**Hand-over note: multi-head embroidery machine**

I visited a specialist maker of sewing equipment that sells through dealers to garment workshops. The workshops embroider dress panels in batches and lose hours rethreading single-head machines. They want a flatbed embroidery machine with six heads of six needles, run by one operator.

**Work**
- 1,000 stitches a minute with stitches up to 4 mm, two shifts a day, in lint and up to 40 °C.
- Three cloth panels at once, each at least 650 × 1,050 mm clear of whatever holds it; 3 kg of cloth and backing in all.
- The same motif under all six heads at once, up to 280 mm wide and 950 mm long.
- Colours change and threads are cut without the operator. A broken thread is reported by head, and any head can sit out.
- Needles are DBxK5 and bobbins style L, which the dealers stock.

**Place**
- Floor space 4.5 × 3.2 m. Nothing above 1.8 m, so that thread can be changed from the floor.
- At most 1,500 kg, for the dealers' lifting gear.
- The operator reaches every sewing needle from the front, over no more than 900 mm of table.
- Single-phase 230 V from a 16 A socket, rated about 2 kW.
- Emergency stops at both ends and where the operator stands; electrical safety to IEC 60204-31.

**Business**
- 150 machines a year.
- Works cost near €12,000, so that dealers can sell at about €20,000.
- The maker is a welding and machining shop. Tool money for the whole machine is €80,000. Its fitters work with pins and gauges; nobody there scrapes or hand-fits long assemblies.

---

**Two heads to a panel**

The floor length and the motif width fix the head pitch between them. Three panels and six heads mean two heads to a panel. At 400 mm pitch the machine comes out 4.03 m long. A pitch of 500 adds 500 mm of heads and 100 mm of frame travel, which makes 4.63 m and breaks the limit. A pitch of 350 leaves a common motif of about 270 mm, which is too narrow. I take 400.

The heads stay still and one border frame carries all the cloth. Its clip ribs are 780 × 1,200 mm apart for each panel. X travel is 424 mm between buffers and 400 between limit switches, exactly one head pitch, so two neighbouring heads can cover a panel without a gap. Y travel is 1,100 mm, or 1,076 between switches.

A straight table front would put the needles 1,425 mm from the operator. I cut a bay 1,010 mm wide into it, with its back edge 520 mm from the needle line. The farthest needle, at the right-hand head, is then 775 mm from the bay's rounded corner.

**Moving the frame between stitches**

The needle tip stands 34 mm above the table and the stroke is 50 mm. The needle is therefore out of the cloth for about 222° of each turn, or 37 ms at 1,000 rpm. A 4 mm stitch in that time needs 4 × 0.004 / 0.037² = 11.7 m/s². I estimate 30 kg for frame, cloth, carriages and belts. The motor's rotor adds ½ × 1.6 × 0.026² × 9 / 0.0191² = 13 kg through a 3:1 reduction. That makes about 500 N.

Stacking X on a Y gantry would make Y carry a 5.5 kg motor and its rails. Instead, each axis has a fixed motor, and its carriages hold the members' edges between two rollers, one in a groove underneath and one outside. The right member is 1,500 mm long, so both X carriages keep hold of it at either end of Y travel.

Ball screws with servos would be stiff, but three long screws for Y alone do not suit €12,000. I use toothed belts 25 mm wide, three for Y and two for X, with a 12 N m closed-loop stepper for each axis. At rest that gives 12 × 3 / 0.0191 = 1,880 N; I rate it at 900 N at speed. The reduction belt then carries 900 × 19.1 / 47.7 = 360 N, so it is 15 mm wide in the heavy-duty compound.

**A bridge for six shaking heads**

The heads hang on a 200 × 300 × 8 steel tube over a 400 × 200 × 8 bed tube. A cast-iron bed with 20 mm walls would weigh about 590 kg against 270, and take the machine past 1,500 kg. With 150 kg allowed for heads, rack and thread, the beam sags about 0.14 mm over 3,840 mm, which puts its first vertical bending mode near 48 Hz. The needles shake it at 17 Hz. A 150 × 200 × 6 tube would fall to about 28 Hz, too near the second harmonic at 33.

Nobody will scrape these tubes flat. I weld 5 mm pads on bed and beam, and mill, drill and ream them after welding. Each arm and hook base then finds its place on two 5 mm pins.

**Keeping needle and hook in step over 2.5 m**

One shaft above drives the needles and take-ups, one below drives the hooks, and a toothed belt links them 1:1 at the left end. Bevel gears of 36 and 18 teeth give each hook its two turns a stitch. I allow 8 N m for the heads and 2 N m for the hooks, to be measured. A 20 mm upper shaft then lags 0.56° at the last head and a 15 mm lower shaft 0.44°, so they stay within 0.15° of each other. With 15 mm above as well, the upper lag would be 1.8° and the last hook would run about 1.3° ahead of its needle. The 7.2 N m servo drives through a ribbed belt at 1.94:1, for about 13.5 N m at 1,000 rpm.

A plain crank for the 50 mm stroke needs 25 mm of throw. On a through shaft its eccentric would reach at least 60 mm from the shaft's axis, and the arm's pocket has 48 above it. I use 10 mm of throw and a rocker with arms of 61 and 24.5 mm, which gives 20 × 61 / 24.5 = 50 mm. The rod, rocker and link are milled from 7075 aluminium. Bar, slider and driver come to about 0.16 kg, so each head reverses 0.16 × 0.025 × 105² = 44 N.

**Six needles, one driver**

Six complete needle drives would not fit at 15 mm spacing. Each head has one driver, and a case of six spring-held bars slides past it. One 10 mm rod joins all six cases to a single stepper and lead screw; six separate drives would cost more and could disagree. The 75 mm from first to last needle takes about 1.3 s at 60 mm/s.

To let a head sit out, a solenoid moves a small conical head into the driver's way. It turns the driver off the stud only in the top 2.4 mm of the stroke, so a bar is never dropped in the cloth. One rod moves all six thread knives, with 80 N or 13 N a knife. A magnet on each thread wheel turns 1.6 mm over a Hall switch on the head's board, which tells of a break.

**Where the tool money goes**

Arms, hook bases and needle cases number 900 a year each. I guess €30,000 for each die, which would use up the budget on three parts. Arms and hook bases are sand-cast in A356 and the thinner-ribbed cases investment-cast; all are milled where something seats. The money goes first to parts made 5,400 times a year: moulded take-up levers and tension knobs, and metal-injection-moulded needle clamps. The tension panels and bevel gears also need moulds, at 900 pieces a year each. The frame members and drive channels are extrusions. Covers are folded sheet, which needs no tools of its own.

**Wiring, building and service**

The control box sits under the table. The beam's loom climbs the right pedestal, runs inside the beam and leaves behind each head with a slack loop for the sliding case. The frame carries no cables. Any stop button opens a contactor that cuts power to all five drives.

The stand is welded and machined first. Then come the control box, Y drives, hook bases and lower shaft, main motor, trimmer and X drives. Table and frame follow, then the beam with its arms, the upper shaft, cases, covers, thread rack and console. The Y reduction belt is changed through a shaft coupling that slides aside. The main and link belts come off once the guards, degree dial and outer bearing block are removed.

**Check against the brief**

- Heads and needles: six of six, met.
- 1,000 stitches a minute at 4 mm: 500 N needed against 900, and 10 N m against 13.5; to be tested.
- Panels: 756 × 1,176 mm inside the clips against 650 × 1,050, met. The 3 kg is in the frame calculation.
- Common motif: about 320 × 1,076 mm with foot and needle clamp clear of the clips, against 280 × 950, met.
- Colour change, trimming, break report and sitting out: provided; reliability to be tested.
- DBxK5 and style L: met.
- Size: 4.03 × 2.87 × 1.62 m, with the frame inside that rectangle at every end of travel, against 4.5 × 3.2 × 1.8 m; met.
- Mass: first estimated at 1,300 kg, but the pieces as drawn add up to about 1,400 of the 1,500 allowed, without the gate described below; to be weighed.
- Reach: 775 mm at worst against 900, met only when the frame has run back out of the bay.
- Thread change from the floor: not shown. The farthest cone is about 1,060 mm from the bay's corner; this reach must be tried, and the rack brought nearer if it is too far.
- Supply: 230 V, about 2 kW from 1.05 kW at the shaft, 0.83 kW of low-voltage supply and losses; to be measured.
- Stops: left end, right-hand console and both sides of the bay, met. IEC 60204-31 is to be tested.
- Two shifts, lint and 40 °C: shielded bearings, felts and a box fan; to be tested. The box's air slots have no lint filter in the model yet; they need one, and the heat inside must be worked out with it fitted.
- Works cost and tool money: not costed; parts and tools must be priced before release. Belts and steppers, the single colour drive, welded tube and sand castings help to keep both low.

Weak spots remain. The Y shaft's wind-up lets the left belt lag about 0.2 mm at full stitch acceleration, so stitch placement needs a sewing test. Frame screw heads pass only 0.8 mm under a lifted presser foot, so the flatness tolerances of table and frame must still be added up against that gap. The middle Y channel runs into the bay and leaves 445 mm of standing room on each side. The frame also sweeps across the bay while it sews, and only stop buttons protect whoever stands there, so the operator must keep out until it has stopped at the rear. Before release, the bay's mouth must therefore get a sliding gate that stays locked until frame and needles have stopped, and then keeps all five drives without power until it is shut and they are restarted from the console, out of reach of the bay. Each mended thread then cuts the frame motors' power too, so it must be tested that the motif resumes in place. The model does not yet have this gate, its lock or its power cut-off, so the protection of whoever stands in the bay is missed. Still to be worked out are the gate's height, as the frame comes within 224 mm of the bay's mouth, a guide that the overhanging table front can carry, and how the lock learns that frame and main shaft stand still. Fore and aft the beam is softer, near 35 Hz if its ends count as pinned, which is closer to the second harmonic than the smaller tube I turned down. Upright, its 48 Hz lies near the third, at 50. Both modes must be worked out with the real stiffness of feet and pedestals, and the tube enlarged if they stay there; its vibration must then be measured. The needle-bar springs have an estimated fatigue margin of only 1.3, so they need an endurance run at full speed first. The main shaft has no holding brake, so its stopping time after a power cut must be measured.

design.py (build123d, millimetres) builds the pieces and their assembly, and ends with product, the parts list, where each made piece names the folder of its shop programs. Its other words: bodies: what moves as one, the first standing still; joins: how the copies of a body hold; joints: a tree, each at 0 in the pose drawn; stops: copies that meet at the end of a range; loops: pins that close a linkage; couples: gears, screws, belts and cables; followers: pushed along until they touch; springs: their two ends; cables: drawn only; order: each copy with the way it comes from, and how far; show: about six seconds of the product at work; bends: pressed aside as the other moves; yearly: how many are made in a year; spec: the ratings, loads, sizes and flows of such a product; drives: what moves each axis; tools: tool points with their payload. Part 1 of 6:

FILE: design.py
"""Flatbed embroidery machine with six heads of six needles.

X runs along the beam and Y to the rear. Heights count from the table top and depths from the needle line.
Round pieces stand on their own Z axis; the others are measured from the station that carries them.
"""
import math
from collections import defaultdict

from build123d import *


# Heads
HEADS, HEAD_PITCH = 6, 400
NEEDLES, NEEDLE_PITCH, SEWING_NEEDLE = 6, 15, 2
HEAD_X = [(k - (HEADS - 1) / 2) * HEAD_PITCH for k in range(HEADS)]
ROW = [k - (NEEDLES - 1) / 2 for k in range(NEEDLES)]
NEEDLE_X = [k * NEEDLE_PITCH for k in ROW]
LEVER_X = [x - NEEDLE_PITCH / 2 for x in NEEDLE_X]
CASE_X = -NEEDLE_X[SEWING_NEEDLE]
COLOUR_OVERRUN = 1  # past the first and the last needle
COLOUR_RANGE = [-NEEDLE_X[-1] - CASE_X - COLOUR_OVERRUN, -NEEDLE_X[0] - CASE_X + COLOUR_OVERRUN]

# Table
TABLE_HEIGHT, BOARD = 850, 25
LEFT, RIGHT, FRONT, LEAF_RADIUS = -1800, 2200, -1425, 90
REAR = 1445
BAY_LEFT, BAY_RIGHT = -550, 460
BAY_BACK = -520
SEAM_Y, SEAM_WIDTH = -260, 25
CAP_LENGTH, CAP_HOLES = 200, [(-58, -60), (58, 60)]
HATCH = (2110, -830)
PANEL_POST, CONSOLE_FOOT, CONSOLE_POST = (2080, -1270), 8, 420
BAY_STOP_Y, BAY_STOP_HOLES = -800, [(-40, -44), (-40, 44)]

# Stand
DECK, END_WIDTH, DEEP_TUBE = -85, 160, 200
PAD, LOCATING_PIN, PIN_PLAY = 5, 5, 0.02  # pads are welded on bed and beam, and then milled, drilled and reamed in one set-up
BASE_SEAT = DECK + PAD
INNER_LEFT, INNER_RIGHT = LEFT + END_WIDTH, RIGHT - END_WIDTH
MIDDLE, END_X = (LEFT + RIGHT) / 2, [LEFT + END_WIDTH / 2, RIGHT - END_WIDTH / 2]
BED_Y, BED_WIDTH, BED_WALL, RAIL_WALL = 38, 400, 8, 6
LEG_Y, LEG_FOOT, FOOT_PLATE = [-170, 950], -780, 15
TIE, TIE_TOP = 100, -620
BRACE_ANGLE = 35
RAIL_WIDTH, RAIL_HEIGHT, RAIL_Y, LEAF_RAIL_Y = 60, 80, [-480, 650, 1275], -880
END_SPAN, LEAF_ENDS = (LEAF_RAIL_Y - 50, RAIL_Y[-1] + 50), (BAY_LEFT - 90, BAY_RIGHT + 90)
BEARER_X, BAY_BEARER_X = [-1615, -1100, -690, 600, 920, 1450, 1880], [-320, 100]
BEARER_FRONT, BEARER_REAR, BEARER_HOLES, BAY_BEARER_HOLES = -190, 260, [25, 140, 930], [25, 140, 230]
RESTS = [(x, y) for x in (1240, 1570, 1900, END_X[1]) for y in (-28, 102)]

# Beam, tray and rack
BEAM_FRONT, BEAM_BACK, BEAM_LOW, BEAM_TOP, BEAM_WALL = 146, 346, 112, 412, 8
BEAM_Y = (BEAM_FRONT + BEAM_BACK) / 2
BEAM_BOLTS, BEAM_PIN, PEDESTAL_TOP = [(x, y) for x in (-45, 45) for y in (-60, 60)], (48, 0), BEAM_LOW - PAD
END_COVER_HOLES = [(0, -60), (0, 60)]
LOOM_HOLE, SOLENOID_LEAD_X, LOOM_ENTRY_Z = (45, 300), -85, -55
RACK_HALF, TRAY_SHEET = 1160, 2
TRAY_TOP = BEAM_TOP + TRAY_SHEET
POST_X, POST_Y, POST_TOP = [-1130, -150, 1130], [205, 305], 706
EYE_RAILS, EYE_PITCH = [(180, 726), (260, 740), (340, 746)], 33
FRONT_BAR_Y, FRONT_BAR_Z = 106, 688
CONES = [(x, y) for y, _ in EYE_RAILS for x in (-45, 35)]
TRAY_SCREWS = [(x, y) for x in (-820, -40, 40, 820) for y in POST_Y]
LIGHT_X, LIGHT_Y, LIGHT_HOLES = [-590, 590], 175, [-570, 570]
LIGHT_LEAD_Y = LIGHT_Y + 60

# Main shafts and their drive
SHAFT_Y, UPPER_Z, LOWER_Z, UPPER_D, LOWER_D = 88, 198, -22, 20, 15
MOTOR_BELT_X, LINK_BELT_X, BLOCK_X, OUTER_BLOCK_X, DIAL_X = -1570, -1525, -1486, -1597, -1646
BLOCK_BOLT, MUFF_X = 36, BLOCK_X + 33
MUFF_SCREWS = [MUFF_X - 11, MUFF_X + 11]
MAIN_MOTOR, MAIN_BOLTS, MOTOR_GUARD_HOLES = (-1528, 495, -92), 51.3, [(-5, -20), (-5, 90)]
SKIRT_HOLES = [(INNER_LEFT + 26, -120), (INNER_LEFT + 26, 5)]
MAIN_PULLEY_R, MOTOR_PULLEY_R, RIBBED_HUB, FLAT_DEPTH, FLAT_LENGTH = 40, 20, 22, 0.5, 8
PJ_PITCH, PJ_MOUTH, PJ_FLOOR, PJ_DEPTH = 2.34, 1.8, 0.5, 1.8  # ISO 9982
KEYS = {14: (5, 3, 2.3), 15: (5, 3, 2.3), 20: (6, 3.5, 2.8), 22: (6, 3.5, 2.8)}  # DIN 6885 by shaft: size, depth in the shaft and in the hub
KEY_LENGTH, KEY_BACK = 25, 6  # the key's middle lies this far behind the hub's set screw
TENSIONER_X, TENSIONER_Z, TENSIONER_BOLTS = LINK_BELT_X + 33, 60, [(-1462, 165), (-1462, 190)]
GUARD_X, GUARD_FRONT, GUARD_TOP, GUARD_SCREW_Z = (-1619, -1470), 12, 300, (130, 280)
FINGER_ROOM = 45  # under the guard's right flange, where the frame comes near
STOP_BUTTON = (-1532, 262)
SLEEVE_X, SLEEVE_HOLES = (-1449, -1110), [(x, UPPER_Z + z) for x in (-1400, -1146) for z in (-60, 60)]

# Arm and its linkage
ARM_FRONT, ARM_FLANGE, ARM_SEAT, ARM_HALF, ARM_POCKET, ARM_LOW, ARM_TOP = 32, 131, BEAM_FRONT - PAD, 38, 26, 68, 259
ARM_BOLTS, ARM_PINS = [(x, z) for x in (-47, 47) for z in (140, 235)], [(-48, 165), (48, 165)]
ARM_BEARING_X, SNAP_RING_SEAT, ARM_SPOT_FACE, ROCKER_SEAT = 25, 9, 52, 7.975
WICKS, WICK_D = [(-7.5, SHAFT_Y), (0, 49)], 6  # over the take-up cam and over the slider
THROW, ECCENTRIC_D, ECCENTRIC_SCREW, CAM_SCREW = 10, 45.01, 12.6, -8  # k5 for the big end's bearing
ECCENTRIC_COLLAR, ECCENTRIC_TOP, ECCENTRIC_FLAT = 23.8, 17, (-19.5, 9.2)  # the set screw's hole starts on the flat
ROCKER_Z, ROCKER_SHORT, ROCKER_LONG, ROCKER_ANGLE, LINK_LENGTH = 115, 24.5, 61, 23.5, 22
ROCKER_COS, ROCKER_SIN = math.cos(math.radians(ROCKER_ANGLE)), math.sin(math.radians(ROCKER_ANGLE))
ROCKER_PIVOT = (SHAFT_Y + ROCKER_SHORT * ROCKER_COS, ROCKER_Z)
ROD_PIN = (SHAFT_Y, ROCKER_Z + ROCKER_SHORT * ROCKER_SIN)
TIP_PIN = (ROCKER_PIVOT[0] - ROCKER_LONG * ROCKER_COS, ROCKER_Z + ROCKER_LONG * ROCKER_SIN)
SLIDER_PIN = (TIP_PIN[0], TIP_PIN[1] + LINK_LENGTH)
ROD_LENGTH = UPPER_Z + THROW - ROD_PIN[1]
LINK_X, LINK_WIDTH, LINK_EYE, SLIDER_HALF, PIN_DIAMETERS = 5.5, 8, 7.5, 5, (6.03, 6.99)
BUSHES = {"Link bush": (7, 10, LINK_WIDTH), "Rocker bush": (8, 12, 2 * LINK_WIDTH)}  # ISO 2795
BUSH_PLAY = {"Link bush": 0.03, "Rocker bush": 0.05}  # over the nominal bore; the rocker bush runs on an m6 pin, and is sized with a mandrel after pressing
GUIDE_Y, DRIVER_Z, SPRING_SEAT, SPRING_WING = 40, (169, 189), (-3.5, 52.5, 179), 11
JUMP_X, JUMP_Y, JUMP_Z, JUMP_STROKE, JUMP_BAR_D = -9.8, 22.5, 166, 4, 5
JUMP_HEAD_D, JUMP_HEAD_Z, JUMP_RAMP = 13.5, (182, 184.8, 186.5), 22.5  # heights of the head's foot, land and top
SOLENOID_X, SOLENOID_HOLES = -34.5, [(46, JUMP_Z), (57, JUMP_Z)]
CAM_LIFT, CAM_BREADTH, CAM_PLAY, CAM_DWELL = 14, 42, 0.25, (-2, 76)
CAM_HUB_D, CAM_HUB_END, CAM_TRACK = 32, -13, (-3, 2.3)
TAKE_UP_MODULE, LEVER_TEETH, SECTOR_TEETH = 1.5, 16, 48
SECTOR_HOLE = (-22, -4.5)  # lightens the toothed arm
LEVER_PIVOT = (10, 222)
SECTOR_PIVOT = (LEVER_PIVOT[0] + TAKE_UP_MODULE * (LEVER_TEETH + SECTOR_TEETH) / 2, LEVER_PIVOT[1])
SECTOR_X, SECTOR_RANGE, STUD_DIAMETERS = -NEEDLE_PITCH / 2, [-21.5, 0.3], (10.03, 5.97)
FORK_SWING = math.degrees(math.asin(CAM_LIFT / 2 / math.dist(SECTOR_PIVOT, (SHAFT_Y, UPPER_Z))))
FORK_ANGLE = math.degrees(math.atan2(UPPER_Z - SECTOR_PIVOT[1], SHAFT_Y - SECTOR_PIVOT[0])) + FORK_SWING
PARK_HOLES = [(-31, 205), (31, 205)]
CASE_RAIL_Z, CASE_RAIL_HOLES = 252, [-29, 31]
CASE_BLOCK_HOLES = [(x, CASE_RAIL_Z + z) for x in (-8, 8) for z in (-7.5, 7.5)]
LINK_ROD, GUIDE_HOLES = (18, 109), [(-6, 75), (6, 75)]

# Wiper: x across, z along its stroke from the tip at rest
WIPER_TIP, WIPER_SLOPE, WIPER_STROKE, WIPER_LENGTH, WIPER_AXIS = (17, 23.2), 20, 25, 36, -5.5
WIPER_HOLES, WIPER_BRACKET_HOLES, WIPER_HALF = [(WIPER_AXIS, -52), (WIPER_AXIS, -86)], [(-29, 75), (-21, 75)], 13

# Needle case
CASE_HALF, CASE_INSIDE, CASE_FRONT, CASE_BACK, CASE_LOW, CASE_TOP = 58, 48, -23.5, 22, 54, 264
CASE_WALL_X = [-(CASE_HALF + CASE_INSIDE) / 2, (CASE_HALF + CASE_INSIDE) / 2]
COVER_SHEET, COVER_SEAM, UPPER_COVER_Z, LOWER_COVER_Z, THREAD_GUIDE_Z, GUIDE_LEDGE = 1.5, 162, 182, 122, 60, 49
FACE_Y = CASE_FRONT - COVER_SHEET
LEVER_EYE = (-47, 31)
LEDGE_EYES = (-10, -5, 0)  # the thread goes down, up to the take-up lever, and down again
EYELET_HOLE, EYELET_Y = 3.1, FACE_Y - 6.5
BAR_D, BAR_LOW, BAR_CLIP, STUD_Z, NEEDLE_SCREW_Z = 7, 62, 278, 182, 66
STUD_D, STUD_ROOT, STUD_TIP, STUD_FILLET = 4, 6, 14, 0.8  # root and tip count from the bar's axis
NEEDLE_BUTT, BUTT_TO_EYE = BAR_LOW + 10, 33.8  # DBxK5
DRIVER_STEPS, STRIKE_HOLES = [(28.5, STUD_Z + 2), (15, STUD_Z - 2.1)], [(0, 17.8), (0, 25.7)]
LOW_RAIL, HIGH_RAIL, FELT = (82, 94), (189.2, 199), 3
CLAMP_TOP, CLAMP_EYE, CUSHION = BAR_LOW + 9.5, (-5.5, BAR_LOW - 3), 1.7
FOOT_LOW, FOOT_LIFT, FOOT_FRONT, FOOT_LEG = 20, 18, -8, (5.8, 9.4)
FOOT_TOP = LOW_RAIL[1] + FELT + FOOT_LIFT + 1
SHAFT_COVER_FRONT, SHAFT_COVER_LOW, SHAFT_COVER_HOLES = -10, 146, [0, 12]

# Tension panel: x across, y up its face, z out of it
PANEL_LOW, PANEL_LEAN, PANEL_HALF, PANEL_HEIGHT, PANEL_WALL = 269, 15, 73, 203, 2.5
PANEL_SCREWS = [(x, y) for x in (-56, 56) for y in (27, 131)]
KNOBS = [(k * 23, 63 if n % 2 else 106) for n, k in enumerate(ROW)]
WHEELS = [(k * 23, 156) for k in ROW]
PRE_TENSIONERS = [(k * 23, 188) for k in ROW]
SWITCH_Y, BREAK_LAMP, TUBE_SOCKET = 22, (24, 132), 31
TUBE_STUB, TUBE_BOW = 12, (22, 22, -9)  # each thread tube sags this far, as slack for the colour change
DISC_SEAT, DISC_SHEET, DISC_FLAT, DISC_RIM, KNOB_Z, CHECK_ANGLE, CHECK_REACH = 2.5, 0.5, 9, 12, 18.5, 140, 17.5
BRACKET_DEPTH, BRACKET_SHEET, BRACKET_HOLES, GRIP_Y = 46, 4, [(-35, 13), (35, 13)], 117
BOARD_DEPTH, BOARD_Y, BOARD_SIZE, BOARD_HOLES = 20, 166, (132, 52), [(-46, 5), (46, 5)]
BOARD_PLUGS = {"bus out": (-44, 18), "bus in": (-23, 18), "switch": (2, 20), "lamp": (17, 20), "jump": (29, 20), "wiper": (41, 20)}
CORD_GRIPS = [(-25, GRIP_Y), (25, GRIP_Y)]

# Hook base and trimmer
BASE_HALF, BASE_INSIDE, BASE_FRONT, BASE_BACK, BASE_FLOOR = 56, 43, -35, 122, BASE_SEAT + 8
BASE_BOLTS, BASE_PINS = [(20, -15), (20, 62)], [(-20, -20), (-20, 58)]
BASE_SPOT_X, BASE_SHOULDER_X = -53.5, -45.5
HOOK_BUSH, HOOK_OIL_Y, HOOK_SHAFT = (22.1, 31.2, 59.9), 35.5, (11, 75)  # the bush's front, flange and back
PLATE, PLATE_Y = 2.5, (-55, 40, 130)
PLATE_HOLES, GEAR_COVER_HOLES = [(x, y) for x in (-49, 49) for y in (9, 30)], [(-49, 58), (49, 58)]
FIXED_KNIFE_HOLES, FINGER_HOLES = [(-32, -11), (-22, -11)], [(-5, -28), (5, -28)]
NOTCH_FLOOR, THREAD_GAP = 10, 1.5  # the basket's notch over the hook's axis
BEVEL_WHEEL, BEVEL_PINION, BEVEL_FACE, WHEEL_SCREW_X, PINION_SCREW_Y = 36, 18, 6, 17, SHAFT_Y - 24
TRIM_ROD, TRIM_STROKE, KNIFE_X, KNIFE_SCREW_Z, TRIM_MOTOR_X = (20, -52), 20, -34.5, (-37, -44), 1140
KNIFE_GUIDE = (20, -65)
HOOK_CATCH = 202  # shaft angle from the needle's top, at which the hook's point passes the needle
ENCODER_SEAT, ENCODER_HOLE = 54, 11.5

# Colour change
COLOUR_BOX_X, COLOUR_BOX_Z, COLOUR_BOX_FRONT, COLOUR_BOX_SCREW_Z = (1205, 1450), (125, 250), 0, (145, 230)
COLOUR_DISPLAY, COLOUR_KNOB, COLOUR_LAMP = (1372, 207), (1248, 165), (1255, 208)
LEAD_SCREW, DOG_X, COLOUR_MOTOR_X, LEAD = (70, 175), 1285, 1362, 4
SCALE_X, SCALE_DEPTH, SCALE_HOLES = DOG_X + 6 - CASE_X, 14, [-57, 57]
COLOUR_HOLE = (DOG_X + 40, 225)
GROMMETS = [(head + x, z) for head in HEAD_X for x, z in (LOOM_HOLE, (SOLENOID_LEAD_X, JUMP_Z))] + [STOP_BUTTON, COLOUR_HOLE]
COLOUR_BRACKET_HOLES = [(COLOUR_MOTOR_X + 26, LEAD_SCREW[1] + z) for z in (-18, 18)]

# Border frame: places of the clip ribs
PANEL_WIDTH, DIVIDER_RIB, FRAME_DEPTH = 780, 15, 1200
RIB_LEFT, RIB_FRONT, RIB_HALF, RIB_TOP = -1085, -1055, 6, 13
RIB_RIGHT, RIB_REAR = RIB_LEFT + 3 * PANEL_WIDTH + 4 * DIVIDER_RIB, RIB_FRONT + FRAME_DEPTH
FRAME_X, FRAME_Y, FRAME_HALF = (RIB_LEFT + RIB_RIGHT) / 2, (RIB_FRONT + RIB_REAR) / 2, (RIB_RIGHT - RIB_LEFT) / 2
CLOTH_X = [k * (PANEL_WIDTH + 2 * DIVIDER_RIB) for k in (-1, 0, 1)]
DIVIDER_X = [k * (PANEL_WIDTH / 2 + DIVIDER_RIB) for k in (-1, 1)]
MEMBER_WIDTH, MEMBER_HEIGHT, SCREW_LINE, CLOTH = 86.5, 15, 30, 0.5
MEMBER_ROOF = 9  # underside of the tapped wall
RIGHT_MEMBER_EXTRA = 120  # keeps the X drives clear of the hand at the last bobbin
CORNER_HOLES, DIVIDER_HOLES = [(-28, -9), (-28, 9), (20, 0), (45, 0)], [-SCREW_LINE, 16, 32]
STIFFENER_X, STIFFENER_HOLES = [-860, 700], [-250, -150, -50, 50, 150, 250]
X_RANGE, Y_RANGE = [-315, 109], [-60, 1040]  # between the buffers
LIMIT_LEAD = 12  # the limit switches act this far before them

# Frame drives: x across a channel, y along it from the drive pulley
Y_SLOTS, X_SLOTS, CHANNEL_HALF, SLOT = [-870, -45, 780], [-115, 190], 60, 10
Y_SHAFT, X_SHAFT, PULLEY_Z = 1365, 1980, -56.5
SPANS = {"Outer": (FRONT - Y_SHAFT, REAR - Y_SHAFT), "Middle": (-1165 - Y_SHAFT, REAR - Y_SHAFT), "Cross": (-900, 58)}
STRIPS_IN_ROW = {"Outer": 3, "Middle": 3, "Cross": 1}  # slot strips, butted end to end
CHANNEL_WALL, BELT_X, GUIDE_X, ANCHOR_X, STRIP_SCREW_X = 5, -22, 22, -2, 48.5
STOP_X, STOP_HEIGHT, STOP_HOLES, BUFFER = 37.5, 41, [9, 27], 3
CHANNEL_FLOOR, CHANNEL_CAP_HOLES = DECK + CHANNEL_WALL, [(-25, 14), (25, 14)]
ROLLER_Y, CARRIAGE_HALF, CARRIAGE_Z, CARRIAGE_OUT = 17.5, 32, (-52, -38), 80
POST_THROW, POST_SHANK, POST_DEPTH, POST_SLOT, POST_END, POST_SCREW_Z = 0.6, 9.97, 13, 1.5, 10, sum(CARRIAGE_Z) / 2
CARRIAGE_HOLES = [(GUIDE_X + x, y) for x in (-13, 13) for y in (-13, 13)]
CLAMP_HOLES = [(BELT_X - 15.5, 0), (BELT_X + 15.5, 0)]
REAR_CARRIAGE, FRONT_CARRIAGE = RIB_REAR + CARRIAGE_OUT - Y_SHAFT, RIB_FRONT - CARRIAGE_OUT - Y_SHAFT
RIGHT_CARRIAGE = RIB_RIGHT + RIGHT_MEMBER_EXTRA + CARRIAGE_OUT
CARRIAGES = {"Outer": [REAR_CARRIAGE, FRONT_CARRIAGE], "Middle": [REAR_CARRIAGE], "Cross": [RIGHT_CARRIAGE - X_SHAFT]}
TRAVELS = {"Outer": Y_RANGE, "Middle": Y_RANGE, "Cross": X_RANGE}
ANCHORS = {"Outer": [y - Y_SHAFT for y in (LEAF_RAIL_Y, *RAIL_Y)], "Middle": [y - Y_SHAFT for y in RAIL_Y], "Cross": [-760, -120]}
RAIL_HOLES = {"Y": [-570, -270, 30, 330, 570], "X": [-210, -30, 210]}
BELT_FEED, SENSOR_Z = 24 * 5 / 360, -45  # mm a degree of the 24 tooth pulley
MOTOR_FACE, REDUCTION_GUARD_HOLES, FLANGE_BOLTS = 32, [(-5, -48), (-5, 24)], [-26.5, 26.5]
IDLER_IN, REDUCTION_SPAN, Y_REDUCTION_X, X_REDUCTION_Y = 50, 146.5, 300, -410
COUPLING_X, SHAFT_GAP, CLAMP_SCREW = [Y_REDUCTION_X - 60, Y_SLOTS[1] - CHANNEL_HALF - 35], 6, (11.5, 5)

# Control box
BOX_AT, BOX_SIZE, BOX_SHEET = (1600, 310, TIE_TOP), (600, 380, 250), 2
SHELF_END = BOX_AT[1] + BOX_SIZE[1] / 2
BOX_BOLTS = [(x, y) for x in (-262, 262) for y in (-40, 165)]
BOX_LID_HOLES = [(x, y) for x in (-288, 288) for y in (-40, 160)]
BOX_GLANDS = [(y, 200) for y in range(-140, 141, 40)]
BOX_FAN, BOX_SWITCH, STAND_STUD, LID_STUD = (0, 90), (120, 90), (262, 70), (60, 150)
EARTH_BAR, EARTH_BAR_HOLES, EARTH_TERMINALS = (185, 168), [-38, 38], [-25, -15, -5, 5, 15, 25]
UNITS = {  # size, places on the floor
    "Servo drive": ((70, 150, 165), [(-185, -95)]),
    "Frame drive": ((55, 150, 100), [(-105, -95), (-35, -95)]),
    "Small drive": ((35, 110, 75), [(25, -95), (75, -95)]),
    "Power supply": ((100, 150, 110), [(170, -95)]),
    "Controller": ((220, 150, 45), [(-105, 90)]),
    "Contactor": ((45, 80, 85), [(70, 90)]),
    "Mains filter": ((55, 90, 45), [(160, 90)]),
}
UNIT_HOLES = {name: [(x, y + side * (size[1] / 2 + 6)) for x, y in spots for side in (-1, 1)] for name, (size, spots) in UNITS.items()}
FLOOR_NUTS = [p for spots in UNIT_HOLES.values() for p in spots] + [(EARTH_BAR[0] + x, EARTH_BAR[1]) for x in EARTH_BAR_HOLES]

# Standard parts
PITCH = {2.5: 0.45, 3: 0.5, 4: 0.7, 5: 0.8, 6: 1, 8: 1.25, 10: 1.5, 12: 1.75, 20: 2.5}
CLEAR = {3: 3.4, 4: 4.5, 5: 5.5, 6: 6.6, 8: 9, 10: 11, 12: 13.5}
CAP_HEAD = {2.5: 4.5, 3: 5.5, 4: 7, 5: 8.5, 6: 10, 8: 13, 12: 18}
BEARINGS = {"6004": (20, 27, 42, 12), "6004 NR": (20, 27, 42, 12), "6002": (15, 20.4, 32, 9), "F6802": (15, 17.9, 24, 5), "6709": (45, 48.5, 55, 6)}
LEAD_IN, EDGE_BREAK = 0.4, 0.3
SEATS = {number: outside - (0.01 if width < 9 else 0.02) for number, (_, _, outside, width) in BEARINGS.items()}  # N7, and M7 for the thin rings
NEMA_17, NEMA_23, NEMA_34, VESA_75 = 15.5, 23.57, 34.8, 37.5  # half the hole squares

S235, DC01, C45, FREE_STEEL = "mild steel S235", "steel DC01", "steel C45", "free-cutting steel 11SMnPb30"
SHAFTING, STAINLESS, BRONZE, ALLOY_STEEL = "hardened shaft steel", "stainless steel 304", "phosphor bronze", "alloy steel 42CrMo4"
A356, AL6061, AL6063, ACETAL = "aluminium A356", "aluminium 6061-T6", "aluminium 6063-T6", "acetal (POM)"
TEAL, WHITE, GREY, BLACK = "#1f9488 paint", "#efece5 paint", "#d3d9e6 paint", "#1c1d1f paint"
IVORY, LAMINATE = "#efebe2 plastic", "#e8e4d9 paint"

PX, NX, PY, NY, UP, DOWN = (1, 0, 0), (-1, 0, 0), (0, 1, 0), (0, -1, 0), (0, 0, 1), (0, 0, -1)
CUT = Mode.SUBTRACT
CUT_FACES = {"beam": (NX, PX), "end cover": (NY, PY, NX), "tray": (NX, PX, UP), "channel": (NY, PY), "strip": (UP,), "bay strip": (UP, DOWN),
             "box": (PY,), "box front": (NY,), "box lid": (NX, PX, NY, DOWN)}  # those that a hand meets


# ---------------------------------------------------------------- features
# A sketch across "x" is drawn in (y, z), across "y" in (x, z) and across "z" in (x, y).

def level(axis, at):
    return {"x": Plane.YZ.offset(at), "y": Plane.XZ.offset(-at), "z": Plane.XY.offset(at)}[axis]


def polar(r, angle, centre=(0, 0)):
    return centre[0] + r * math.cos(math.radians(angle)), centre[1] + r * math.sin(math.radians(angle))


def rect(u0, u1, v0, v1, r=0):
    return [(u0, v0, r), (u1, v0, r), (u1, v1, r), (u0, v1, r)]


def square(half, centre=(0, 0)):
    return [(centre[0] + u, centre[1] + v) for u in (-half, half) for v in (-half, half)]


def outline(corners):
    """A face through corners: (u, v) is sharp, (u, v, radius) rounded, and (u, v, "arc") the middle of an arc."""
    points, marks = [Vector(*c[:2]) for c in corners], []
    for k, (corner, here) in enumerate(zip(corners, points)):
        radius = corner[2] if len(corner) > 2 else 0
        if radius in (0, "arc"):
            marks.append((here, radius == "arc"))
            continue
        back, on = (points[k - 1] - here).normalized(), (points[(k + 1) % len(points)] - here).normalized()
        half = math.radians(back.get_angle(on)) / 2
        crown = here + (back + on).normalized() * (radius / math.sin(half) - radius)
        marks += [(here + back * radius / math.tan(half), False), (crown, True), (here + on * radius / math.tan(half), False)]
    edges = []
    for k, (here, on_arc) in enumerate(marks):
        after, arc_follows = marks[(k + 1) % len(marks)]
        if on_arc:
            edges.append(Edge.make_three_point_arc(marks[k - 1][0], here, after))
        elif not arc_follows and (after - here).length > 1e-6:
            edges.append(Edge.make_line(here, after))
    face = Face(Wire(edges))
    return face if face.normal_at().Z > 0 else -face


def prism(axis, corners, start, end, mode=Mode.ADD):
    extrude(level(axis, start) * outline(corners), end - start, dir={"x": PX, "y": PY, "z": UP}[axis], mode=mode)


def drafted(axis, u0, u1, v0, v1, r, start, end, mode=Mode.ADD, draft=1):
    """A rounded rectangle that narrows from start to end."""
    d = abs(end - start) * math.tan(math.radians(draft))
    loft([level(axis, start) * outline(rect(u0, u1, v0, v1, r)), level(axis, end) * outline(rect(u0 + d, u1 - d, v0 + d, v1 - d, r - d))], ruled=True, mode=mode)


def block(x0, x1, y0, y1, z0, z1, mode=Mode.ADD):
    prism("z", rect(x0, x1, y0, y1), z0, z1, mode)


def bosses(axis, centres, d, start, end, mode=Mode.ADD):
    with BuildSketch(level(axis, start)) as circles:
        with Locations(*centres):
            Circle(d / 2)
    extrude(circles.sketch, end - start, dir={"x": PX, "y": PY, "z": UP}[axis], mode=mode)


def holes(axis, centres, d, start, end):
    bosses(axis, centres, d, start, end, CUT)


def turned(profile, centres=((0, 0),), mode=Mode.ADD):
    """The (radius, z) profile revolved about an upright axis at each centre."""
    body = Solid.revolve(Plane.XZ * outline(profile), 360, Axis.Z)
    with Locations(*centres):
        add(body, mode=mode)


def pin(d, z0, z1, chamfer=0.5):
    turned([(0, z0), (d / 2 - chamfer, z0), (d / 2, z0 + chamfer), (d / 2, z1 - chamfer), (d / 2 - chamfer, z1), (0, z1)])


def bore(centres, d, z0, z1, chamfer=0.3):
    """An upright through bore with a lead-in at both mouths."""
    turned([(0, z0), (d / 2 + chamfer, z0), (d / 2, z0 + chamfer), (d / 2, z1 - chamfer), (d / 2 + chamfer, z1), (0, z1)], centres, CUT)


def lead_in(point, way, d):
    """The chamfer of a seat whose mouth at point looks along way."""
    add(Solid.make_cone(d / 2 + LEAD_IN, d / 2, LEAD_IN, Plane(point, z_dir=-Vector(way))), mode=CUT)


def rims(blank, way, vented):
    """The outlines of the faces that lie furthest along way, or only those of their vents; round holes are left out."""
    faces = blank.faces().group_by(Axis((0, 0, 0), way))[-1]
    return [wire for face in faces for wire in (face.inner_wires() if vented else face.wires()) if len(wire.edges()) > 1]


def deburred(blank, ways, vents=()):
    """The blank with the edges broken on its cut faces that look these ways, and on the vents of the walls that look those."""
    with BuildPart() as piece:
        add(blank)
        chamfer([edge for way in ways + vents for wire in rims(piece.part, way, way in vents) for edge in wire.edges()], EDGE_BREAK)
    return piece.part


def countersinks(centres):
    """For ISO 10642 M3, flush with the table."""
    turned([(0, 0), (3.4, 0), (1.7, -1.7), (1.7, -PLATE), (0, -PLATE)], centres, CUT)


def tube(axis, centre, width, height, wall, start, end):
    u, v = centre
    prism(axis, rect(u - width / 2, u + width / 2, v - height / 2, v + height / 2, 1.5 * wall), start, end)
    prism(axis, rect(u - width / 2 + wall, u + width / 2 - wall, v - height / 2 + wall, v + height / 2 - wall, wall / 2), start, end, CUT)


def folded(axis, path, t, start, end, radius=None):
    """Bent sheet: path is one face of it, and the metal lies to its left."""
    radius, points, near, far = radius or t, [Vector(*p) for p in path], [], []
    ways = [(b - a).normalized() for a, b in zip(points, points[1:])]
    for k, here in enumerate(points):
        before, after = ways[max(k - 1, 0)], ways[min(k, len(ways) - 1)]
        turn, mean = before.cross(after).Z, before + after
        other = here + Vector(-mean.Y, mean.X) * t / (1 + before.dot(after))
        radii = (0, 0) if abs(turn) < 1e-9 else (radius + t, radius) if turn > 0 else (radius, radius + t)
        near.append((here.X, here.Y, radii[0]))
        far.append((other.X, other.Y, radii[1]))
    prism(axis, near + far[::-1], start, end)


def wrapped(a, ra, b, rb):
    """The outline round two circles: a link, a slot or a belt."""
    along = math.degrees(math.atan2(b[1] - a[1], b[0] - a[0]))
    side = math.degrees(math.acos((ra - rb) / math.dist(a, b)))
    return [polar(ra, along + side, a), (*polar(ra, along + 180, a), "arc"), polar(ra, along - side, a),
            polar(rb, along - side, b), (*polar(rb, along, b), "arc"), polar(rb, along + side, b)]


def slots(axis, centres, d, reach, start, end):
    """Holes that are drawn out by reach, (u, v), to either side."""
    for u, v in centres:
        prism(axis, wrapped((u - reach[0], v - reach[1]), d / 2, (u + reach[0], v + reach[1]), d / 2), start, end, CUT)


def hexagon(flats):
    return [polar(flats / math.sqrt(3), 60 * k) for k in range(6)]


def flank(module, count, angle, side, backlash, addendum=1):
    """One flank of the 20 degree involute tooth that points at angle, from root to tip."""
    pitch = module * count / 2
    base, root = pitch * math.cos(math.radians(20)), pitch - 1.25 * module

    def at(r):
        rolls = [math.acos(base / max(q, base)) for q in (pitch, r)]
        half = (math.pi * module / 2 - backlash) / (2 * pitch) + math.tan(rolls[0]) - rolls[0] - math.tan(rolls[1]) + rolls[1]
        return polar(r, angle + side * math.degrees(half))
    return [at(root)] + ([at(base)] if base > root + 0.1 else []) + [(*at(pitch), "arc"), at(pitch + addendum * module)]


def teeth(module, count, first, number, backlash=0.1, addendum=1):
    angles = [first + k * 360 / count for k in range(number)]
    return [p for a in angles for side in (-1, 1) for p in flank(module, count, a, side, backlash, addendum)[::-side]]


# ---------------------------------------------------------------- list of pieces
pieces = {}


def made(name, material, finish, **words):
    pieces[name] = {"folder": name.lower().replace(" ", "_").replace("-", "_"), "material": material, "finish": finish, **words}
    return lambda function: function


def bought(name, sold_as, finish, grams=None, **words):
    pieces[name] = {"bought": sold_as, "finish": finish, **({"grams": grams} if grams else {}), **words}
    return lambda function: function


def threads(d, points, way, depth, male=False):
    return [{"male": male, "d": d, "pitch": PITCH[d], "from": list(p), "to": [a + depth * b for a, b in zip(p, way)]} for p in points]


# ---------------------------------------------------------------- stand

@made("Bed", S235, TEAL)
def make_bed():
    with BuildPart() as bed:
        tube("x", (BED_Y, DECK - DEEP_TUBE / 2), BED_WIDTH, DEEP_TUBE, BED_WALL, INNER_LEFT, INNER_RIGHT)
        bases = [(head + x, y) for head in HEAD_X for x, y in BASE_BOLTS]
        holes("z", bases + [(x, SHAFT_Y + y) for x in (BLOCK_X, OUTER_BLOCK_X) for y in (-BLOCK_BOLT, BLOCK_BOLT)], 8, DECK, DECK - BED_WALL)
        holes("z", [(head + x, y) for head in HEAD_X for x, y in BASE_PINS], LOCATING_PIN, DECK, DECK - BED_WALL)
        holes("z", [(X_SHAFT + along, y - ANCHOR_X) for y in X_SLOTS for along in ANCHORS["Cross"]], 6, DECK, DECK - BED_WALL)
        holes("z", [(TRIM_MOTOR_X - 24, TRIM_ROD[0] + y) for y in (-14, 14)] + SKIRT_HOLES, 6, DECK, DECK - BED_WALL)
    return bed.part


def pad(corners, bolts, size, pins=(), pin_d=LOCATING_PIN):
    prism("z", corners, 0, PAD)
    holes("z", bolts, CLEAR[size], 0, PAD)
    if pins:
        holes("z", pins, pin_d, 0, PAD)


@made("Base pad", S235, TEAL)
def make_base_pad():
    with BuildPart() as plate:
        pad(rect(-BASE_HALF - 2, BASE_HALF + 2, BASE_FRONT - 2, BASE_BACK + 2, 6), BASE_BOLTS, 8, BASE_PINS)
    return plate.part


@made("Arm pad", S235, TEAL)
def make_arm_pad():
    with BuildPart() as plate:
        pad(rect(-60, 60, 126, 251, 10), ARM_BOLTS, 8, ARM_PINS)
    return plate.part


@made("Pillow pad", S235, TEAL)
def make_pillow_pad():
    with BuildPart() as plate:
        pad(rect(-12, 12, -48, 48, 4), [(0, -BLOCK_BOLT), (0, BLOCK_BOLT)], 8)
    return plate.part


@made("Beam foot", S235, TEAL)
def make_beam_foot():
    with BuildPart() as plate:
        pad(rect(-75, 75, -85, 85, 8), BEAM_BOLTS, 12, [BEAM_PIN], 10 + PIN_PLAY)
        holes("z", [(0, 0)], 50, 0, PAD)
    return plate.part


@made("End tube", S235, TEAL)
def make_end_tube():
    with BuildPart() as end:
        tube("y", (0, DECK - DEEP_TUBE / 2), END_WIDTH, DEEP_TUBE, 4, *END_SPAN)
    return end.part


@made("Tube cap", S235, TEAL)
def make_tube_cap():
    with BuildPart() as cap:
        prism("y", rect(-END_WIDTH / 2, END_WIDTH / 2, DECK - DEEP_TUBE, DECK, 6), -1.5, 1.5)
    return cap.part


PLUGS = {"Stringer plug": (RAIL_WIDTH, RAIL_HEIGHT, RAIL_WALL), "Seam plug": (SEAM_WIDTH, BOARD, 2), "Post plug": (40, 40, 2)}
for plug, sizes in PLUGS.items():
    bought(plug, "ribbed polyethylene end cap for tube {} x {} x {}".format(*sizes), "black plastic", sizes[0] * sizes[1] / 200)


def make_plug(name):
    width, height, wall = PLUGS[name]
    with BuildPart() as cap:
        for inset, r, z0, z1 in [(0, 1.5 * wall, 0, 2), (wall + 1.5, 1, -14, 0)] + [(wall - 0.02, wall / 2, z, z + 1.5) for z in (-12, -8, -4)]:
            prism("z", rect(inset - width / 2, width / 2 - inset, inset - height / 2, height / 2 - inset, r), z0, z1)
    return cap.part


@made("Leg", S235, TEAL)
def make_leg():
    with BuildPart() as leg:
        tube("z", (0, 0), 140, 140, 4, LEG_FOOT, DECK - DEEP_TUBE)
    return leg.part


@made("Foot plate", S235, TEAL)
def make_foot_plate():
    with BuildPart() as plate:
        prism("z", rect(-80, 80, -80, 80, 10), 0, FOOT_PLATE)
        holes("z", [(0, 0)], 20, 0, FOOT_PLATE)
    return plate.part


@bought("Levelling foot", "levelling foot M20 x 90, pad 120, 15 kN", "zinc steel", 1100, threads=threads(20, [(0, 0, 112)], DOWN, 85, True))
def make_levelling_foot():
    with BuildPart() as foot:
        turned([(0, 0), (60, 0), (60, 12), (22, 24), (10, 24), (10, 112), (0, 112)])
    return foot.part


@made("End tie", S235, TEAL)
def make_end_tie():
    with BuildPart() as tie:
        tube("y", (0, TIE_TOP - TIE / 2), TIE, TIE, 3, LEG_Y[0] + 70, LEG_Y[1] - 70)
    return tie.part


@made("Long tie", S235, TEAL)
def make_long_tie():
    with BuildPart() as tie:
        tube("x", (0, TIE_TOP - TIE / 2), TIE, TIE, 3, 70, END_X[1] - MIDDLE - TIE / 2)
    return tie.part


BRACE_LENGTH = (DECK - DEEP_TUBE - TIE_TOP) / math.sin(math.radians(BRACE_ANGLE))


@made("Brace", S235, TEAL)
def make_brace():
    lean = 40 / math.tan(math.radians(BRACE_ANGLE))
    with BuildPart() as brace:
        tube("x", (0, 0), 60, 60, 3, -100, BRACE_LENGTH + 100)
        prism("y", [(lean, -40), (BRACE_LENGTH + lean, -40), (BRACE_LENGTH - lean, 40), (-lean, 40)], -40, 40, Mode.INTERSECT)
    return brace.part


def stand_rail(start, end):
    with BuildPart() as rail:
        tube("x", (0, DECK - RAIL_HEIGHT / 2), RAIL_WIDTH, RAIL_HEIGHT, RAIL_WALL, start, end)
        holes("z", [(x + ANCHOR_X, 0) for x in Y_SLOTS if start < x < end], 6, DECK, DECK - RAIL_WALL)
    return rail.part


@made("Stringer", S235, TEAL)
def make_stringer():
    return stand_rail(INNER_LEFT, INNER_RIGHT)


@made("Left leaf stringer", S235, TEAL)
def make_left_leaf_stringer():
    return stand_rail(INNER_LEFT, LEAF_ENDS[0])


@made("Right leaf stringer", S235, TEAL)
def make_right_leaf_stringer():
    return stand_rail(LEAF_ENDS[1], INNER_RIGHT)


def bearer(start, end, screws):
    with BuildPart() as angle:
        prism("y", [(-20, DECK), (-16, DECK), (-16, -BOARD - 4), (20, -BOARD - 4), (20, -BOARD), (-20, -BOARD)], start, end)
        holes("z", [(0, y) for y in screws], CLEAR[5], -BOARD - 4, -BOARD)
    return angle.part


@made("Bearer", S235, TEAL)
def make_bearer():
    return bearer(0, 1060, BEARER_HOLES + [BEARER_FRONT - SEAM_Y])


@made("Bay bearer", S235, TEAL)
def make_bay_bearer():
    return bearer(-185, 315, BAY_BEARER_HOLES)


@made("Table rest", S235, TEAL)
def make_table_rest():
    """Carries the table between the two X drives, to the right of the trimmer's motor."""
    with BuildPart() as rest:
        tube("x", (0, (DECK - BOARD) / 2), 40, -BOARD - DECK, 3, -20, 20)
    return rest.part


@made("Shelf arm", S235, TEAL)
def make_shelf_arm():
    with BuildPart() as arm:
        tube("y", (0, TIE_TOP - RAIL_HEIGHT / 2), RAIL_WIDTH, RAIL_HEIGHT, RAIL_WALL, BED_Y + TIE / 2, SHELF_END)
        holes("z", [(0, BOX_AT[1] + y) for _, y in BOX_BOLTS[:2]], 6, TIE_TOP, TIE_TOP - RAIL_WALL)
        holes("z", [(0, BOX_AT[1] + STAND_STUD[1])], 4, TIE_TOP, TIE_TOP - RAIL_WALL)
    return arm.part


@made("Main motor plate", S235, TEAL)
def make_main_motor_plate():
    """Takes a servo with a 130 flange: pilot 110, holes on a 145 circle. The slots set the belt's tension."""
    with BuildPart() as plate:
        prism("x", rect(-72, RAIL_Y[1] - RAIL_WIDTH / 2 - MAIN_MOTOR[1], -72, 66, 3), -10, 0)
        slots("x", [(0, 0)], 110.5, (5, 0), -10, 0)
        slots("x", square(MAIN_BOLTS), CLEAR[8], (5, 0), -10, 0)
        holes("z", MOTOR_GUARD_HOLES, 4, -72, -61)
    return plate.part


@made("Frame motor plate", S235, TEAL)
def make_frame_motor_plate():
    """Takes a NEMA 34 flange in slots that set the belt's tension, and the bearing beside the large pulley."""
    with BuildPart() as plate:
        prism("x", [(-60, -50), (50, -50, 8), (50, 170, 8), (-60, 170, 8)], -10, 0)
        slots("x", [(0, 0)], 73.5, (0, 3), -10, 0)
        slots("x", square(NEMA_34), 7.2, (0, 3), -10, 0)
        holes("x", [(0, REDUCTION_SPAN)], 20, -10, 0)
        holes("x", [(y, REDUCTION_SPAN) for y in FLANGE_BOLTS], 6, -10, 0)
        holes("z", REDUCTION_GUARD_HOLES, 4, -50, -39)
    return plate.part


# ---------------------------------------------------------------- bridge

@made("Pedestal", S235, TEAL)
def make_pedestal():
    with BuildPart() as pedestal:
        tube("z", (0, 0), END_WIDTH, BEAM_BACK - BEAM_FRONT, BEAM_WALL, DECK, PEDESTAL_TOP - FOOT_PLATE)
        holes("y", [(0, LOOM_ENTRY_Z)], 24, 90, 100)  # loom entry
    return pedestal.part


@made("Pedestal plate", S235, TEAL)
def make_pedestal_plate():
    """Milled in one set-up with the pads of the bed.."""
    with BuildPart() as plate:
        prism("z", rect(-74, 74, -94, 94, 6), 0, FOOT_PLATE)
        holes("z", BEAM_BOLTS, 12, 0, FOOT_PLATE)
        holes("z", [BEAM_PIN], 10, 0, FOOT_PLATE)
        holes("z", [(0, 0)], 50, 0, FOOT_PLATE)
    return plate.part


def flange_holes(span, heights):
    return [(x, z) for x in (span[0] - 12, span[1] + 12) for z in heights]


def beam_blank():
    front, top, bottom = (BEAM_FRONT, BEAM_FRONT + BEAM_WALL), (BEAM_TOP - BEAM_WALL, BEAM_TOP), (BEAM_LOW, BEAM_LOW + BEAM_WALL)
    bolts, pins = ([(end + x, BEAM_Y + y) for end in END_X for x, y in spots] for spots in (BEAM_BOLTS, [BEAM_PIN]))
    with BuildPart() as beam:
        tube("x", (BEAM_Y, (BEAM_LOW + BEAM_TOP) / 2), BEAM_BACK - BEAM_FRONT, BEAM_TOP - BEAM_LOW, BEAM_WALL, LEFT, RIGHT)
        arms = [(head + x, z) for head in HEAD_X for x, z in ARM_BOLTS]
        holes("y", arms + [(BLOCK_X, UPPER_Z + z) for z in (-BLOCK_BOLT, BLOCK_BOLT)], 8, *front)
        holes("y", [(head + x, z) for head in HEAD_X for x, z in ARM_PINS], LOCATING_PIN, *front)
        holes("y", COLOUR_BRACKET_HOLES, 6, *front)
        holes("y", [(SCALE_X + x, LEAD_SCREW[1]) for x in SCALE_HOLES], 4, *front)
        holes("y", flange_holes(GUARD_X, GUARD_SCREW_Z) + flange_holes(COLOUR_BOX_X, COLOUR_BOX_SCREW_Z) + SLEEVE_HOLES, 4, *front)
        holes("y", GROMMETS, 24, *front)
        holes("z", TENSIONER_BOLTS, 6, *bottom)
        holes("z", bolts, CLEAR[12], *bottom)
        holes("z", pins, 10 + PIN_PLAY, *bottom)
        holes("z", [(END_X[1], BEAM_Y), (0, LIGHT_LEAD_Y)], 24, *bottom)
        holes("z", [(x + dx, LIGHT_Y) for x in LIGHT_X for dx in LIGHT_HOLES], 4, *bottom)
        holes("z", bolts + pins, 24, *top)  # for driver and reamer
        holes("z", [(x, y) for x in POST_X for y in POST_Y], 8, *top)
        holes("z", [(end + x, BEAM_Y + y) for end in END_X for x, y in END_COVER_HOLES] + TRAY_SCREWS, 4, *top)
    return beam.part


@made("Beam", S235, TEAL)
def make_beam():
    return deburred(beam_blank(), CUT_FACES["beam"])


def end_cover_blank():
    out, top = END_WIDTH / 2 + 3, BEAM_TOP + 1.5
    with BuildPart() as cover:
        folded("y", [(out, 2), (out, top), (-320, top)], 1.5, -98, 98)
        holes("z", END_COVER_HOLES, CLEAR[4], BEAM_TOP, top)
    return cover.part


@made("End cover", DC01, TEAL)
def make_end_cover():
    return deburred(end_cover_blank(), CUT_FACES["end cover"])


def cone_tray(start, end):
    with BuildPart() as tray:
        folded("x", [(BEAM_FRONT - 6, BEAM_TOP + 14), (BEAM_FRONT - 6, BEAM_TOP), (380, BEAM_TOP), (380, BEAM_TOP + 14)], TRAY_SHEET, start, end)
        holes("z", [(x, y) for x in POST_X for y in POST_Y], CLEAR[8], BEAM_TOP, TRAY_TOP)
        holes("z", TRAY_SCREWS, CLEAR[4], BEAM_TOP, TRAY_TOP)
        holes("z", [(head + x, y) for head in HEAD_X for x, y in CONES], 6.1, BEAM_TOP, TRAY_TOP)
    return tray.part


@made("Left cone tray", DC01, WHITE)
def make_left_cone_tray():
    return deburred(cone_tray(-RACK_HALF, 0), CUT_FACES["tray"])  # two lengths, butt-welded


@made("Right cone tray", DC01, WHITE)
def make_right_cone_tray():
    return deburred(cone_tray(0, RACK_HALF), CUT_FACES["tray"])


@made("Cone pin", S235, WHITE)
def make_cone_pin():
    with BuildPart() as stud:
        bosses("z", [(0, 0)], 6, -TRAY_SHEET, 58)
    return stud.part


CONE_COLOURS = {"Red cone": "#b5173a", "Olive cone": "#8c9430", "Blue cone": "#1b2a70", "Green cone": "#1d5a45", "Pink cone": "#c2507c", "Sky cone": "#2a78a0"}
for cone, colour in CONE_COLOURS.items():
    bought(cone, f"embroidery thread, {cone.lower()}", f"{colour} plastic", 35, prop=True)


def make_cone():
    with BuildPart() as cop:
        turned([(3.2, 0), (18, 0), (17, 64, 12), (8, 78), (7, 84), (3.2, 84)])
    return cop.part


@bought("Zari reel", "metallic embroidery thread on a reel", "#b89a78 plastic", 120, prop=True)
def make_zari_reel():
    with BuildPart() as reel:
        turned([(3.2, 0), (33, 0), (30, 85, 20), (19, 104), (19, 122), (24, 124), (24, 130), (3.2, 130)])
    return reel.part


@made("Rack post", FREE_STEEL, "zinc steel")
def make_rack_post():
    with BuildPart() as post:
        bosses("z", [(0, 0)], 14, TRAY_TOP, POST_TOP)
        holes("z", [(0, 0)], 8, TRAY_TOP, TRAY_TOP + 22)
        holes("z", [(0, 0)], 6, POST_TOP - 16, POST_TOP)
    return post.part


@made("Rack arm", S235, WHITE)
def make_rack_arm():
    steps = [p for y, z in EYE_RAILS[::-1] for p in ((y + 24, z), (y - 4, z))]
    nose = [(FRONT_BAR_Y + 3, FRONT_BAR_Z + 12), (FRONT_BAR_Y + 3, FRONT_BAR_Z - 4), (170, POST_TOP + 8)]
    with BuildPart() as arm:
        folded("y", [(-12, POST_TOP), (16, POST_TOP), (16, POST_TOP + 18)], 3, POST_Y[0] - 15, POST_Y[1] + 15)
        prism("x", nose + [(EYE_RAILS[-1][0] + 24, POST_TOP + 8)] + steps, 13, 16)
        holes("z", [(0, y) for y in POST_Y], CLEAR[6], POST_TOP, POST_TOP + 3)
    return arm.part


EYE_BAR_LEG, EYE_BAR_WALL, EYE_Z, EYE_D, EYE_BREAK = 20, 3, 11, 7, 1
EYE_X = [head + CASE_X + k * EYE_PITCH for head in HEAD_X for k in ROW]


@made("Eye bar", S235, WHITE)
def make_eye_bar():
    leg, wall, r = EYE_BAR_LEG, EYE_BAR_WALL, EYE_D / 2
    eye = [(0, 0), (r + EYE_BREAK, 0), (r, EYE_BREAK), (r, wall - EYE_BREAK), (r + EYE_BREAK, wall), (0, wall)]
    with BuildPart() as bar:
        prism("x", [(0, 0), (leg, 0), (leg, wall), (wall, wall), (wall, leg), (0, leg)], -RACK_HALF, RACK_HALF)
        for x in EYE_X:  # both mouths are broken for the thread
            add(Solid.revolve(Pos(x, 0, EYE_Z) * outline(eye), 360, Axis((x, 0, EYE_Z), PY)), mode=CUT)
    return bar.part


@made("Front bar", S235, WHITE)
def make_front_bar():
    with BuildPart() as bar:
        block(-RACK_HALF, RACK_HALF, 0, 3, -15, 15)
        holes("y", [(x, 0) for x in EYE_X], 4.2, 0, 3)
    return bar.part


@bought("Light", "LED batten 24 V 14 W, 1160 long", "#f2fbff plastic", 320)
def make_light():
    with BuildPart() as light:
        prism("x", [(-14, 0), (-14, -26, 10), (14, -26, 10), (14, 0)], -558, 558)
        block(-580, 580, -10, 10, -2, 0)
        slots("z", [(x, 0) for x in LIGHT_HOLES], CLEAR[4], (3, 0), -2, 0)
    return light.part


# ---------------------------------------------------------------- table
COLUMNS = list(zip([LEFT] + [x + CHANNEL_HALF + 0.5 for x in Y_SLOTS], [x - CHANNEL_HALF - 0.5 for x in Y_SLOTS] + [RIGHT]))
SEAM_FRONT, SEAM_BACK = SEAM_Y - SEAM_WIDTH / 2 - 0.5, SEAM_Y + SEAM_WIDTH / 2 + 0.5

TABLE_SCREWS = ([(x, BEARER_FRONT - y) for x in BEARER_X for y in BEARER_HOLES] + [(x, BEARER_FRONT - y) for x in BAY_BEARER_X for y in BAY_BEARER_HOLES]
                + [(x, BEARER_REAR + y) for x in BEARER_X + BAY_BEARER_X for y in BEARER_HOLES])
BAY_STOPS = [Pos(BAY_LEFT, BAY_STOP_Y, -BOARD), Pos(BAY_RIGHT, BAY_STOP_Y, -BOARD) * Rot(0, 0, 180)]
BAY_STOP_SCREWS = [tuple((stop * Pos(*hole)).position)[:2] for stop in BAY_STOPS for hole in BAY_STOP_HOLES]
CAPS = [Pos(X_SHAFT, X_REDUCTION_Y), Pos(*HATCH), Pos(Y_REDUCTION_X, Y_SHAFT) * Rot(0, 0, 90), Pos(MOTOR_BELT_X, BEAM_FRONT + 1 + CAP_LENGTH / 2)]
CAP_SCREWS = [tuple((cap * Pos(*hole)).position)[:2] for cap in CAPS for hole in CAP_HOLES]


def table_board(corners):
    """A board with the pilot holes of the screws that fall on it."""
    face = outline(corners)
    prism("z", corners, -BOARD, 0)
    holes("z", [p for p in TABLE_SCREWS + BAY_STOP_SCREWS if face.is_inside(p)], 3.4, -BOARD, -5)
    if through := [p for p in CAP_SCREWS + square(45, PANEL_POST) if face.is_inside(p)]:
        holes("z", through, 3.4, -BOARD, 0)


def hook_openings(column, groove):
    """Openings for the needle plates, and the groove over the lower shaft."""
    for x in HEAD_X:
        if column[0] < x < column[1]:
            reach = 90 if column[1] - x < 80 else BASE_HALF + 1
            prism("z", rect(x - BASE_HALF - 1, x + min(reach, BASE_HALF + 1), PLATE_Y[0] - 0.5, PLATE_Y[2] + 0.5, 6.5), -BOARD, 0, CUT)
    prism("z", rect(*groove, SHAFT_Y - 10, SHAFT_Y + 10, 6.5), -BOARD, -12.5, CUT)


@made("Left leaf", "plywood", LAMINATE)
def make_left_leaf():
    x0, x1 = COLUMNS[0]
    with BuildPart() as board:
        table_board([(x0, FRONT, LEAF_RADIUS), (x1, FRONT), (x1, SEAM_FRONT), (x0, SEAM_FRONT)])
    return board.part


def bay_board(slot_side, bay_side, middle_side):
    with BuildPart() as board:
        table_board([(slot_side, FRONT), (bay_side, FRONT, LEAF_RADIUS), (bay_side, BAY_BACK, 60), (middle_side, BAY_BACK),
                     (middle_side, SEAM_BACK - 0.5), (slot_side, SEAM_BACK - 0.5)])
    return board.part


@made("Left bay board", "plywood", LAMINATE)
def make_left_bay_board():
    return bay_board(COLUMNS[1][0], BAY_LEFT, COLUMNS[1][1])


@made("Right bay board", "plywood", LAMINATE)
def make_right_bay_board():
    return bay_board(COLUMNS[2][1], BAY_RIGHT, COLUMNS[2][0])


@made("Right leaf", "plywood", LAMINATE)
def make_right_leaf():
    x0, x1 = COLUMNS[3]
    with BuildPart() as board:
        table_board([(x0, FRONT), (x1, FRONT, LEAF_RADIUS), (x1, SEAM_FRONT), (x0, SEAM_FRONT)])
        prism("z", rect(X_SHAFT - 46, X_SHAFT + 46, X_REDUCTION_Y - 30, X_REDUCTION_Y + 30, 8), -BOARD, 0, CUT)
        holes("z", [HATCH, PANEL_POST], 34, -BOARD, 0)
    return board.part


@made("Left middle board", "plywood", LAMINATE)
def make_left_middle_board():
    x0, x1 = COLUMNS[0]
    a, b = GUARD_X[0] + 1, GUARD_X[1] - 2
    with BuildPart() as board:
        table_board([(x0, SEAM_BACK), (x1, SEAM_BACK), (x1, BEAM_BACK), (INNER_LEFT + 1, BEAM_BACK), (INNER_LEFT + 1, BEAM_FRONT - 1, 8), (x0, BEAM_FRONT - 1)])
        belts = [(a, 36), (b, 36), (b, 140), (MOTOR_BELT_X + 18, 140), (MOTOR_BELT_X + 18, 316), (MOTOR_BELT_X - 18, 316), (MOTOR_BELT_X - 18, 156), (a, 140)]
        prism("z", [(*p, 6.5) for p in belts], -BOARD, 0, CUT)
        hook_openings(COLUMNS[0], (BLOCK_X, x1 + 20))
        prism("z", rect(BLOCK_X, MUFF_X + 28, SHAFT_Y - 19, SHAFT_Y + 19, 6.5), -BOARD, -6, CUT)
    return board.part


def middle_board(column):
    with BuildPart() as board:
        table_board(rect(*column, SEAM_BACK, BEAM_BACK))
        hook_openings(column, (column[0] - 20, column[1] + 20))
    return board.part


@made("Second middle board", "plywood", LAMINATE)
def make_second_middle_board():
    return middle_board(COLUMNS[1])


@made("Third middle board", "plywood", LAMINATE)
def make_third_middle_board():
    return middle_board(COLUMNS[2])


@made("Right middle board", "plywood", LAMINATE)
def make_right_middle_board():
    x0, x1 = COLUMNS[3]
    start, end, half = X_SHAFT + SPANS["Cross"][0] - 7, X_SHAFT + SPANS["Cross"][1] + 7, CHANNEL_HALF + 0.5
    notch = X_SLOTS[1] - half
    with BuildPart() as board:
        table_board([(x0, SEAM_BACK), (x1, SEAM_BACK), (x1, notch), (INNER_RIGHT - 8, notch), (INNER_RIGHT - 8, BEAM_BACK), (x0, BEAM_BACK)])
        for y in X_SLOTS:
            prism("z", rect(start, end, y - half, y + half, 6.5), -BOARD, 0, CUT)
        hook_openings(COLUMNS[3], (x0 - 20, HEAD_X[-1]))
        prism("z", rect(HEAD_X[-1], HEAD_X[-1] + BASE_HALF + 31, SHAFT_Y - 19, SHAFT_Y + 19, 6.5), -BOARD, -6, CUT)
    return board.part


def rear_board(column):
    with BuildPart() as board:
        table_board(rect(*column, BEAM_BACK + 1, REAR))
        if column[0] < Y_REDUCTION_X < column[1]:
            prism("z", rect(Y_REDUCTION_X - 30, Y_REDUCTION_X + 30, Y_SHAFT - 46, Y_SHAFT + 46, 8), -BOARD, 0, CUT)
    return board.part


@made("Left rear board", "plywood", LAMINATE)
def make_left_rear_board():
    return rear_board(COLUMNS[0])


@made("Second rear board", "plywood", LAMINATE)
def make_second_rear_board():
    return rear_board(COLUMNS[1])


@made("Third rear board", "plywood", LAMINATE)
def make_third_rear_board():
    return rear_board(COLUMNS[2])


@made("Right rear board", "plywood", LAMINATE)
def make_right_rear_board():
    return rear_board(COLUMNS[3])


def seam_bar(column):
    with BuildPart() as bar:
        tube("x", (SEAM_Y, -BOARD / 2), SEAM_WIDTH, BOARD, 2, *column)
        holes("z", [(x, SEAM_Y) for x in BEARER_X if column[0] < x < column[1]], 3.8, -BOARD, 2 - BOARD)
    return bar.part


@made("Left seam bar", STAINLESS, "stainless steel")
def make_left_seam_bar():
    return seam_bar(COLUMNS[0])


@made("Right seam bar", STAINLESS, "stainless steel")
def make_right_seam_bar():
    return seam_bar(COLUMNS[3])


@made("Table cap", DC01, BLACK)
def make_table_cap():
    with BuildPart() as cap:
        folded("y", [(-66, 0), (-48, 0), (-48, 16), (48, 16), (48, 0), (66, 0)], 1.5, -CAP_LENGTH / 2, CAP_LENGTH / 2)
        holes("z", CAP_HOLES, CLEAR[5], 0, 1.5)
    return cap.part


# ---------------------------------------------------------------- frame drives

def strip_length(kind):
    return (SPANS[kind][1] - SPANS[kind][0]) / STRIPS_IN_ROW[kind]


def strip_middles(kind):
    return [SPANS[kind][0] + (k + 0.5) * strip_length(kind) for k in range(STRIPS_IN_ROW[kind])]


def strip_holes(kind):
    return [side * (strip_length(kind) / 2 - 30) for side in (-1, 0, 1)]


def strip_screws(kind):
    return [middle + y for middle in strip_middles(kind) for y in strip_holes(kind)]
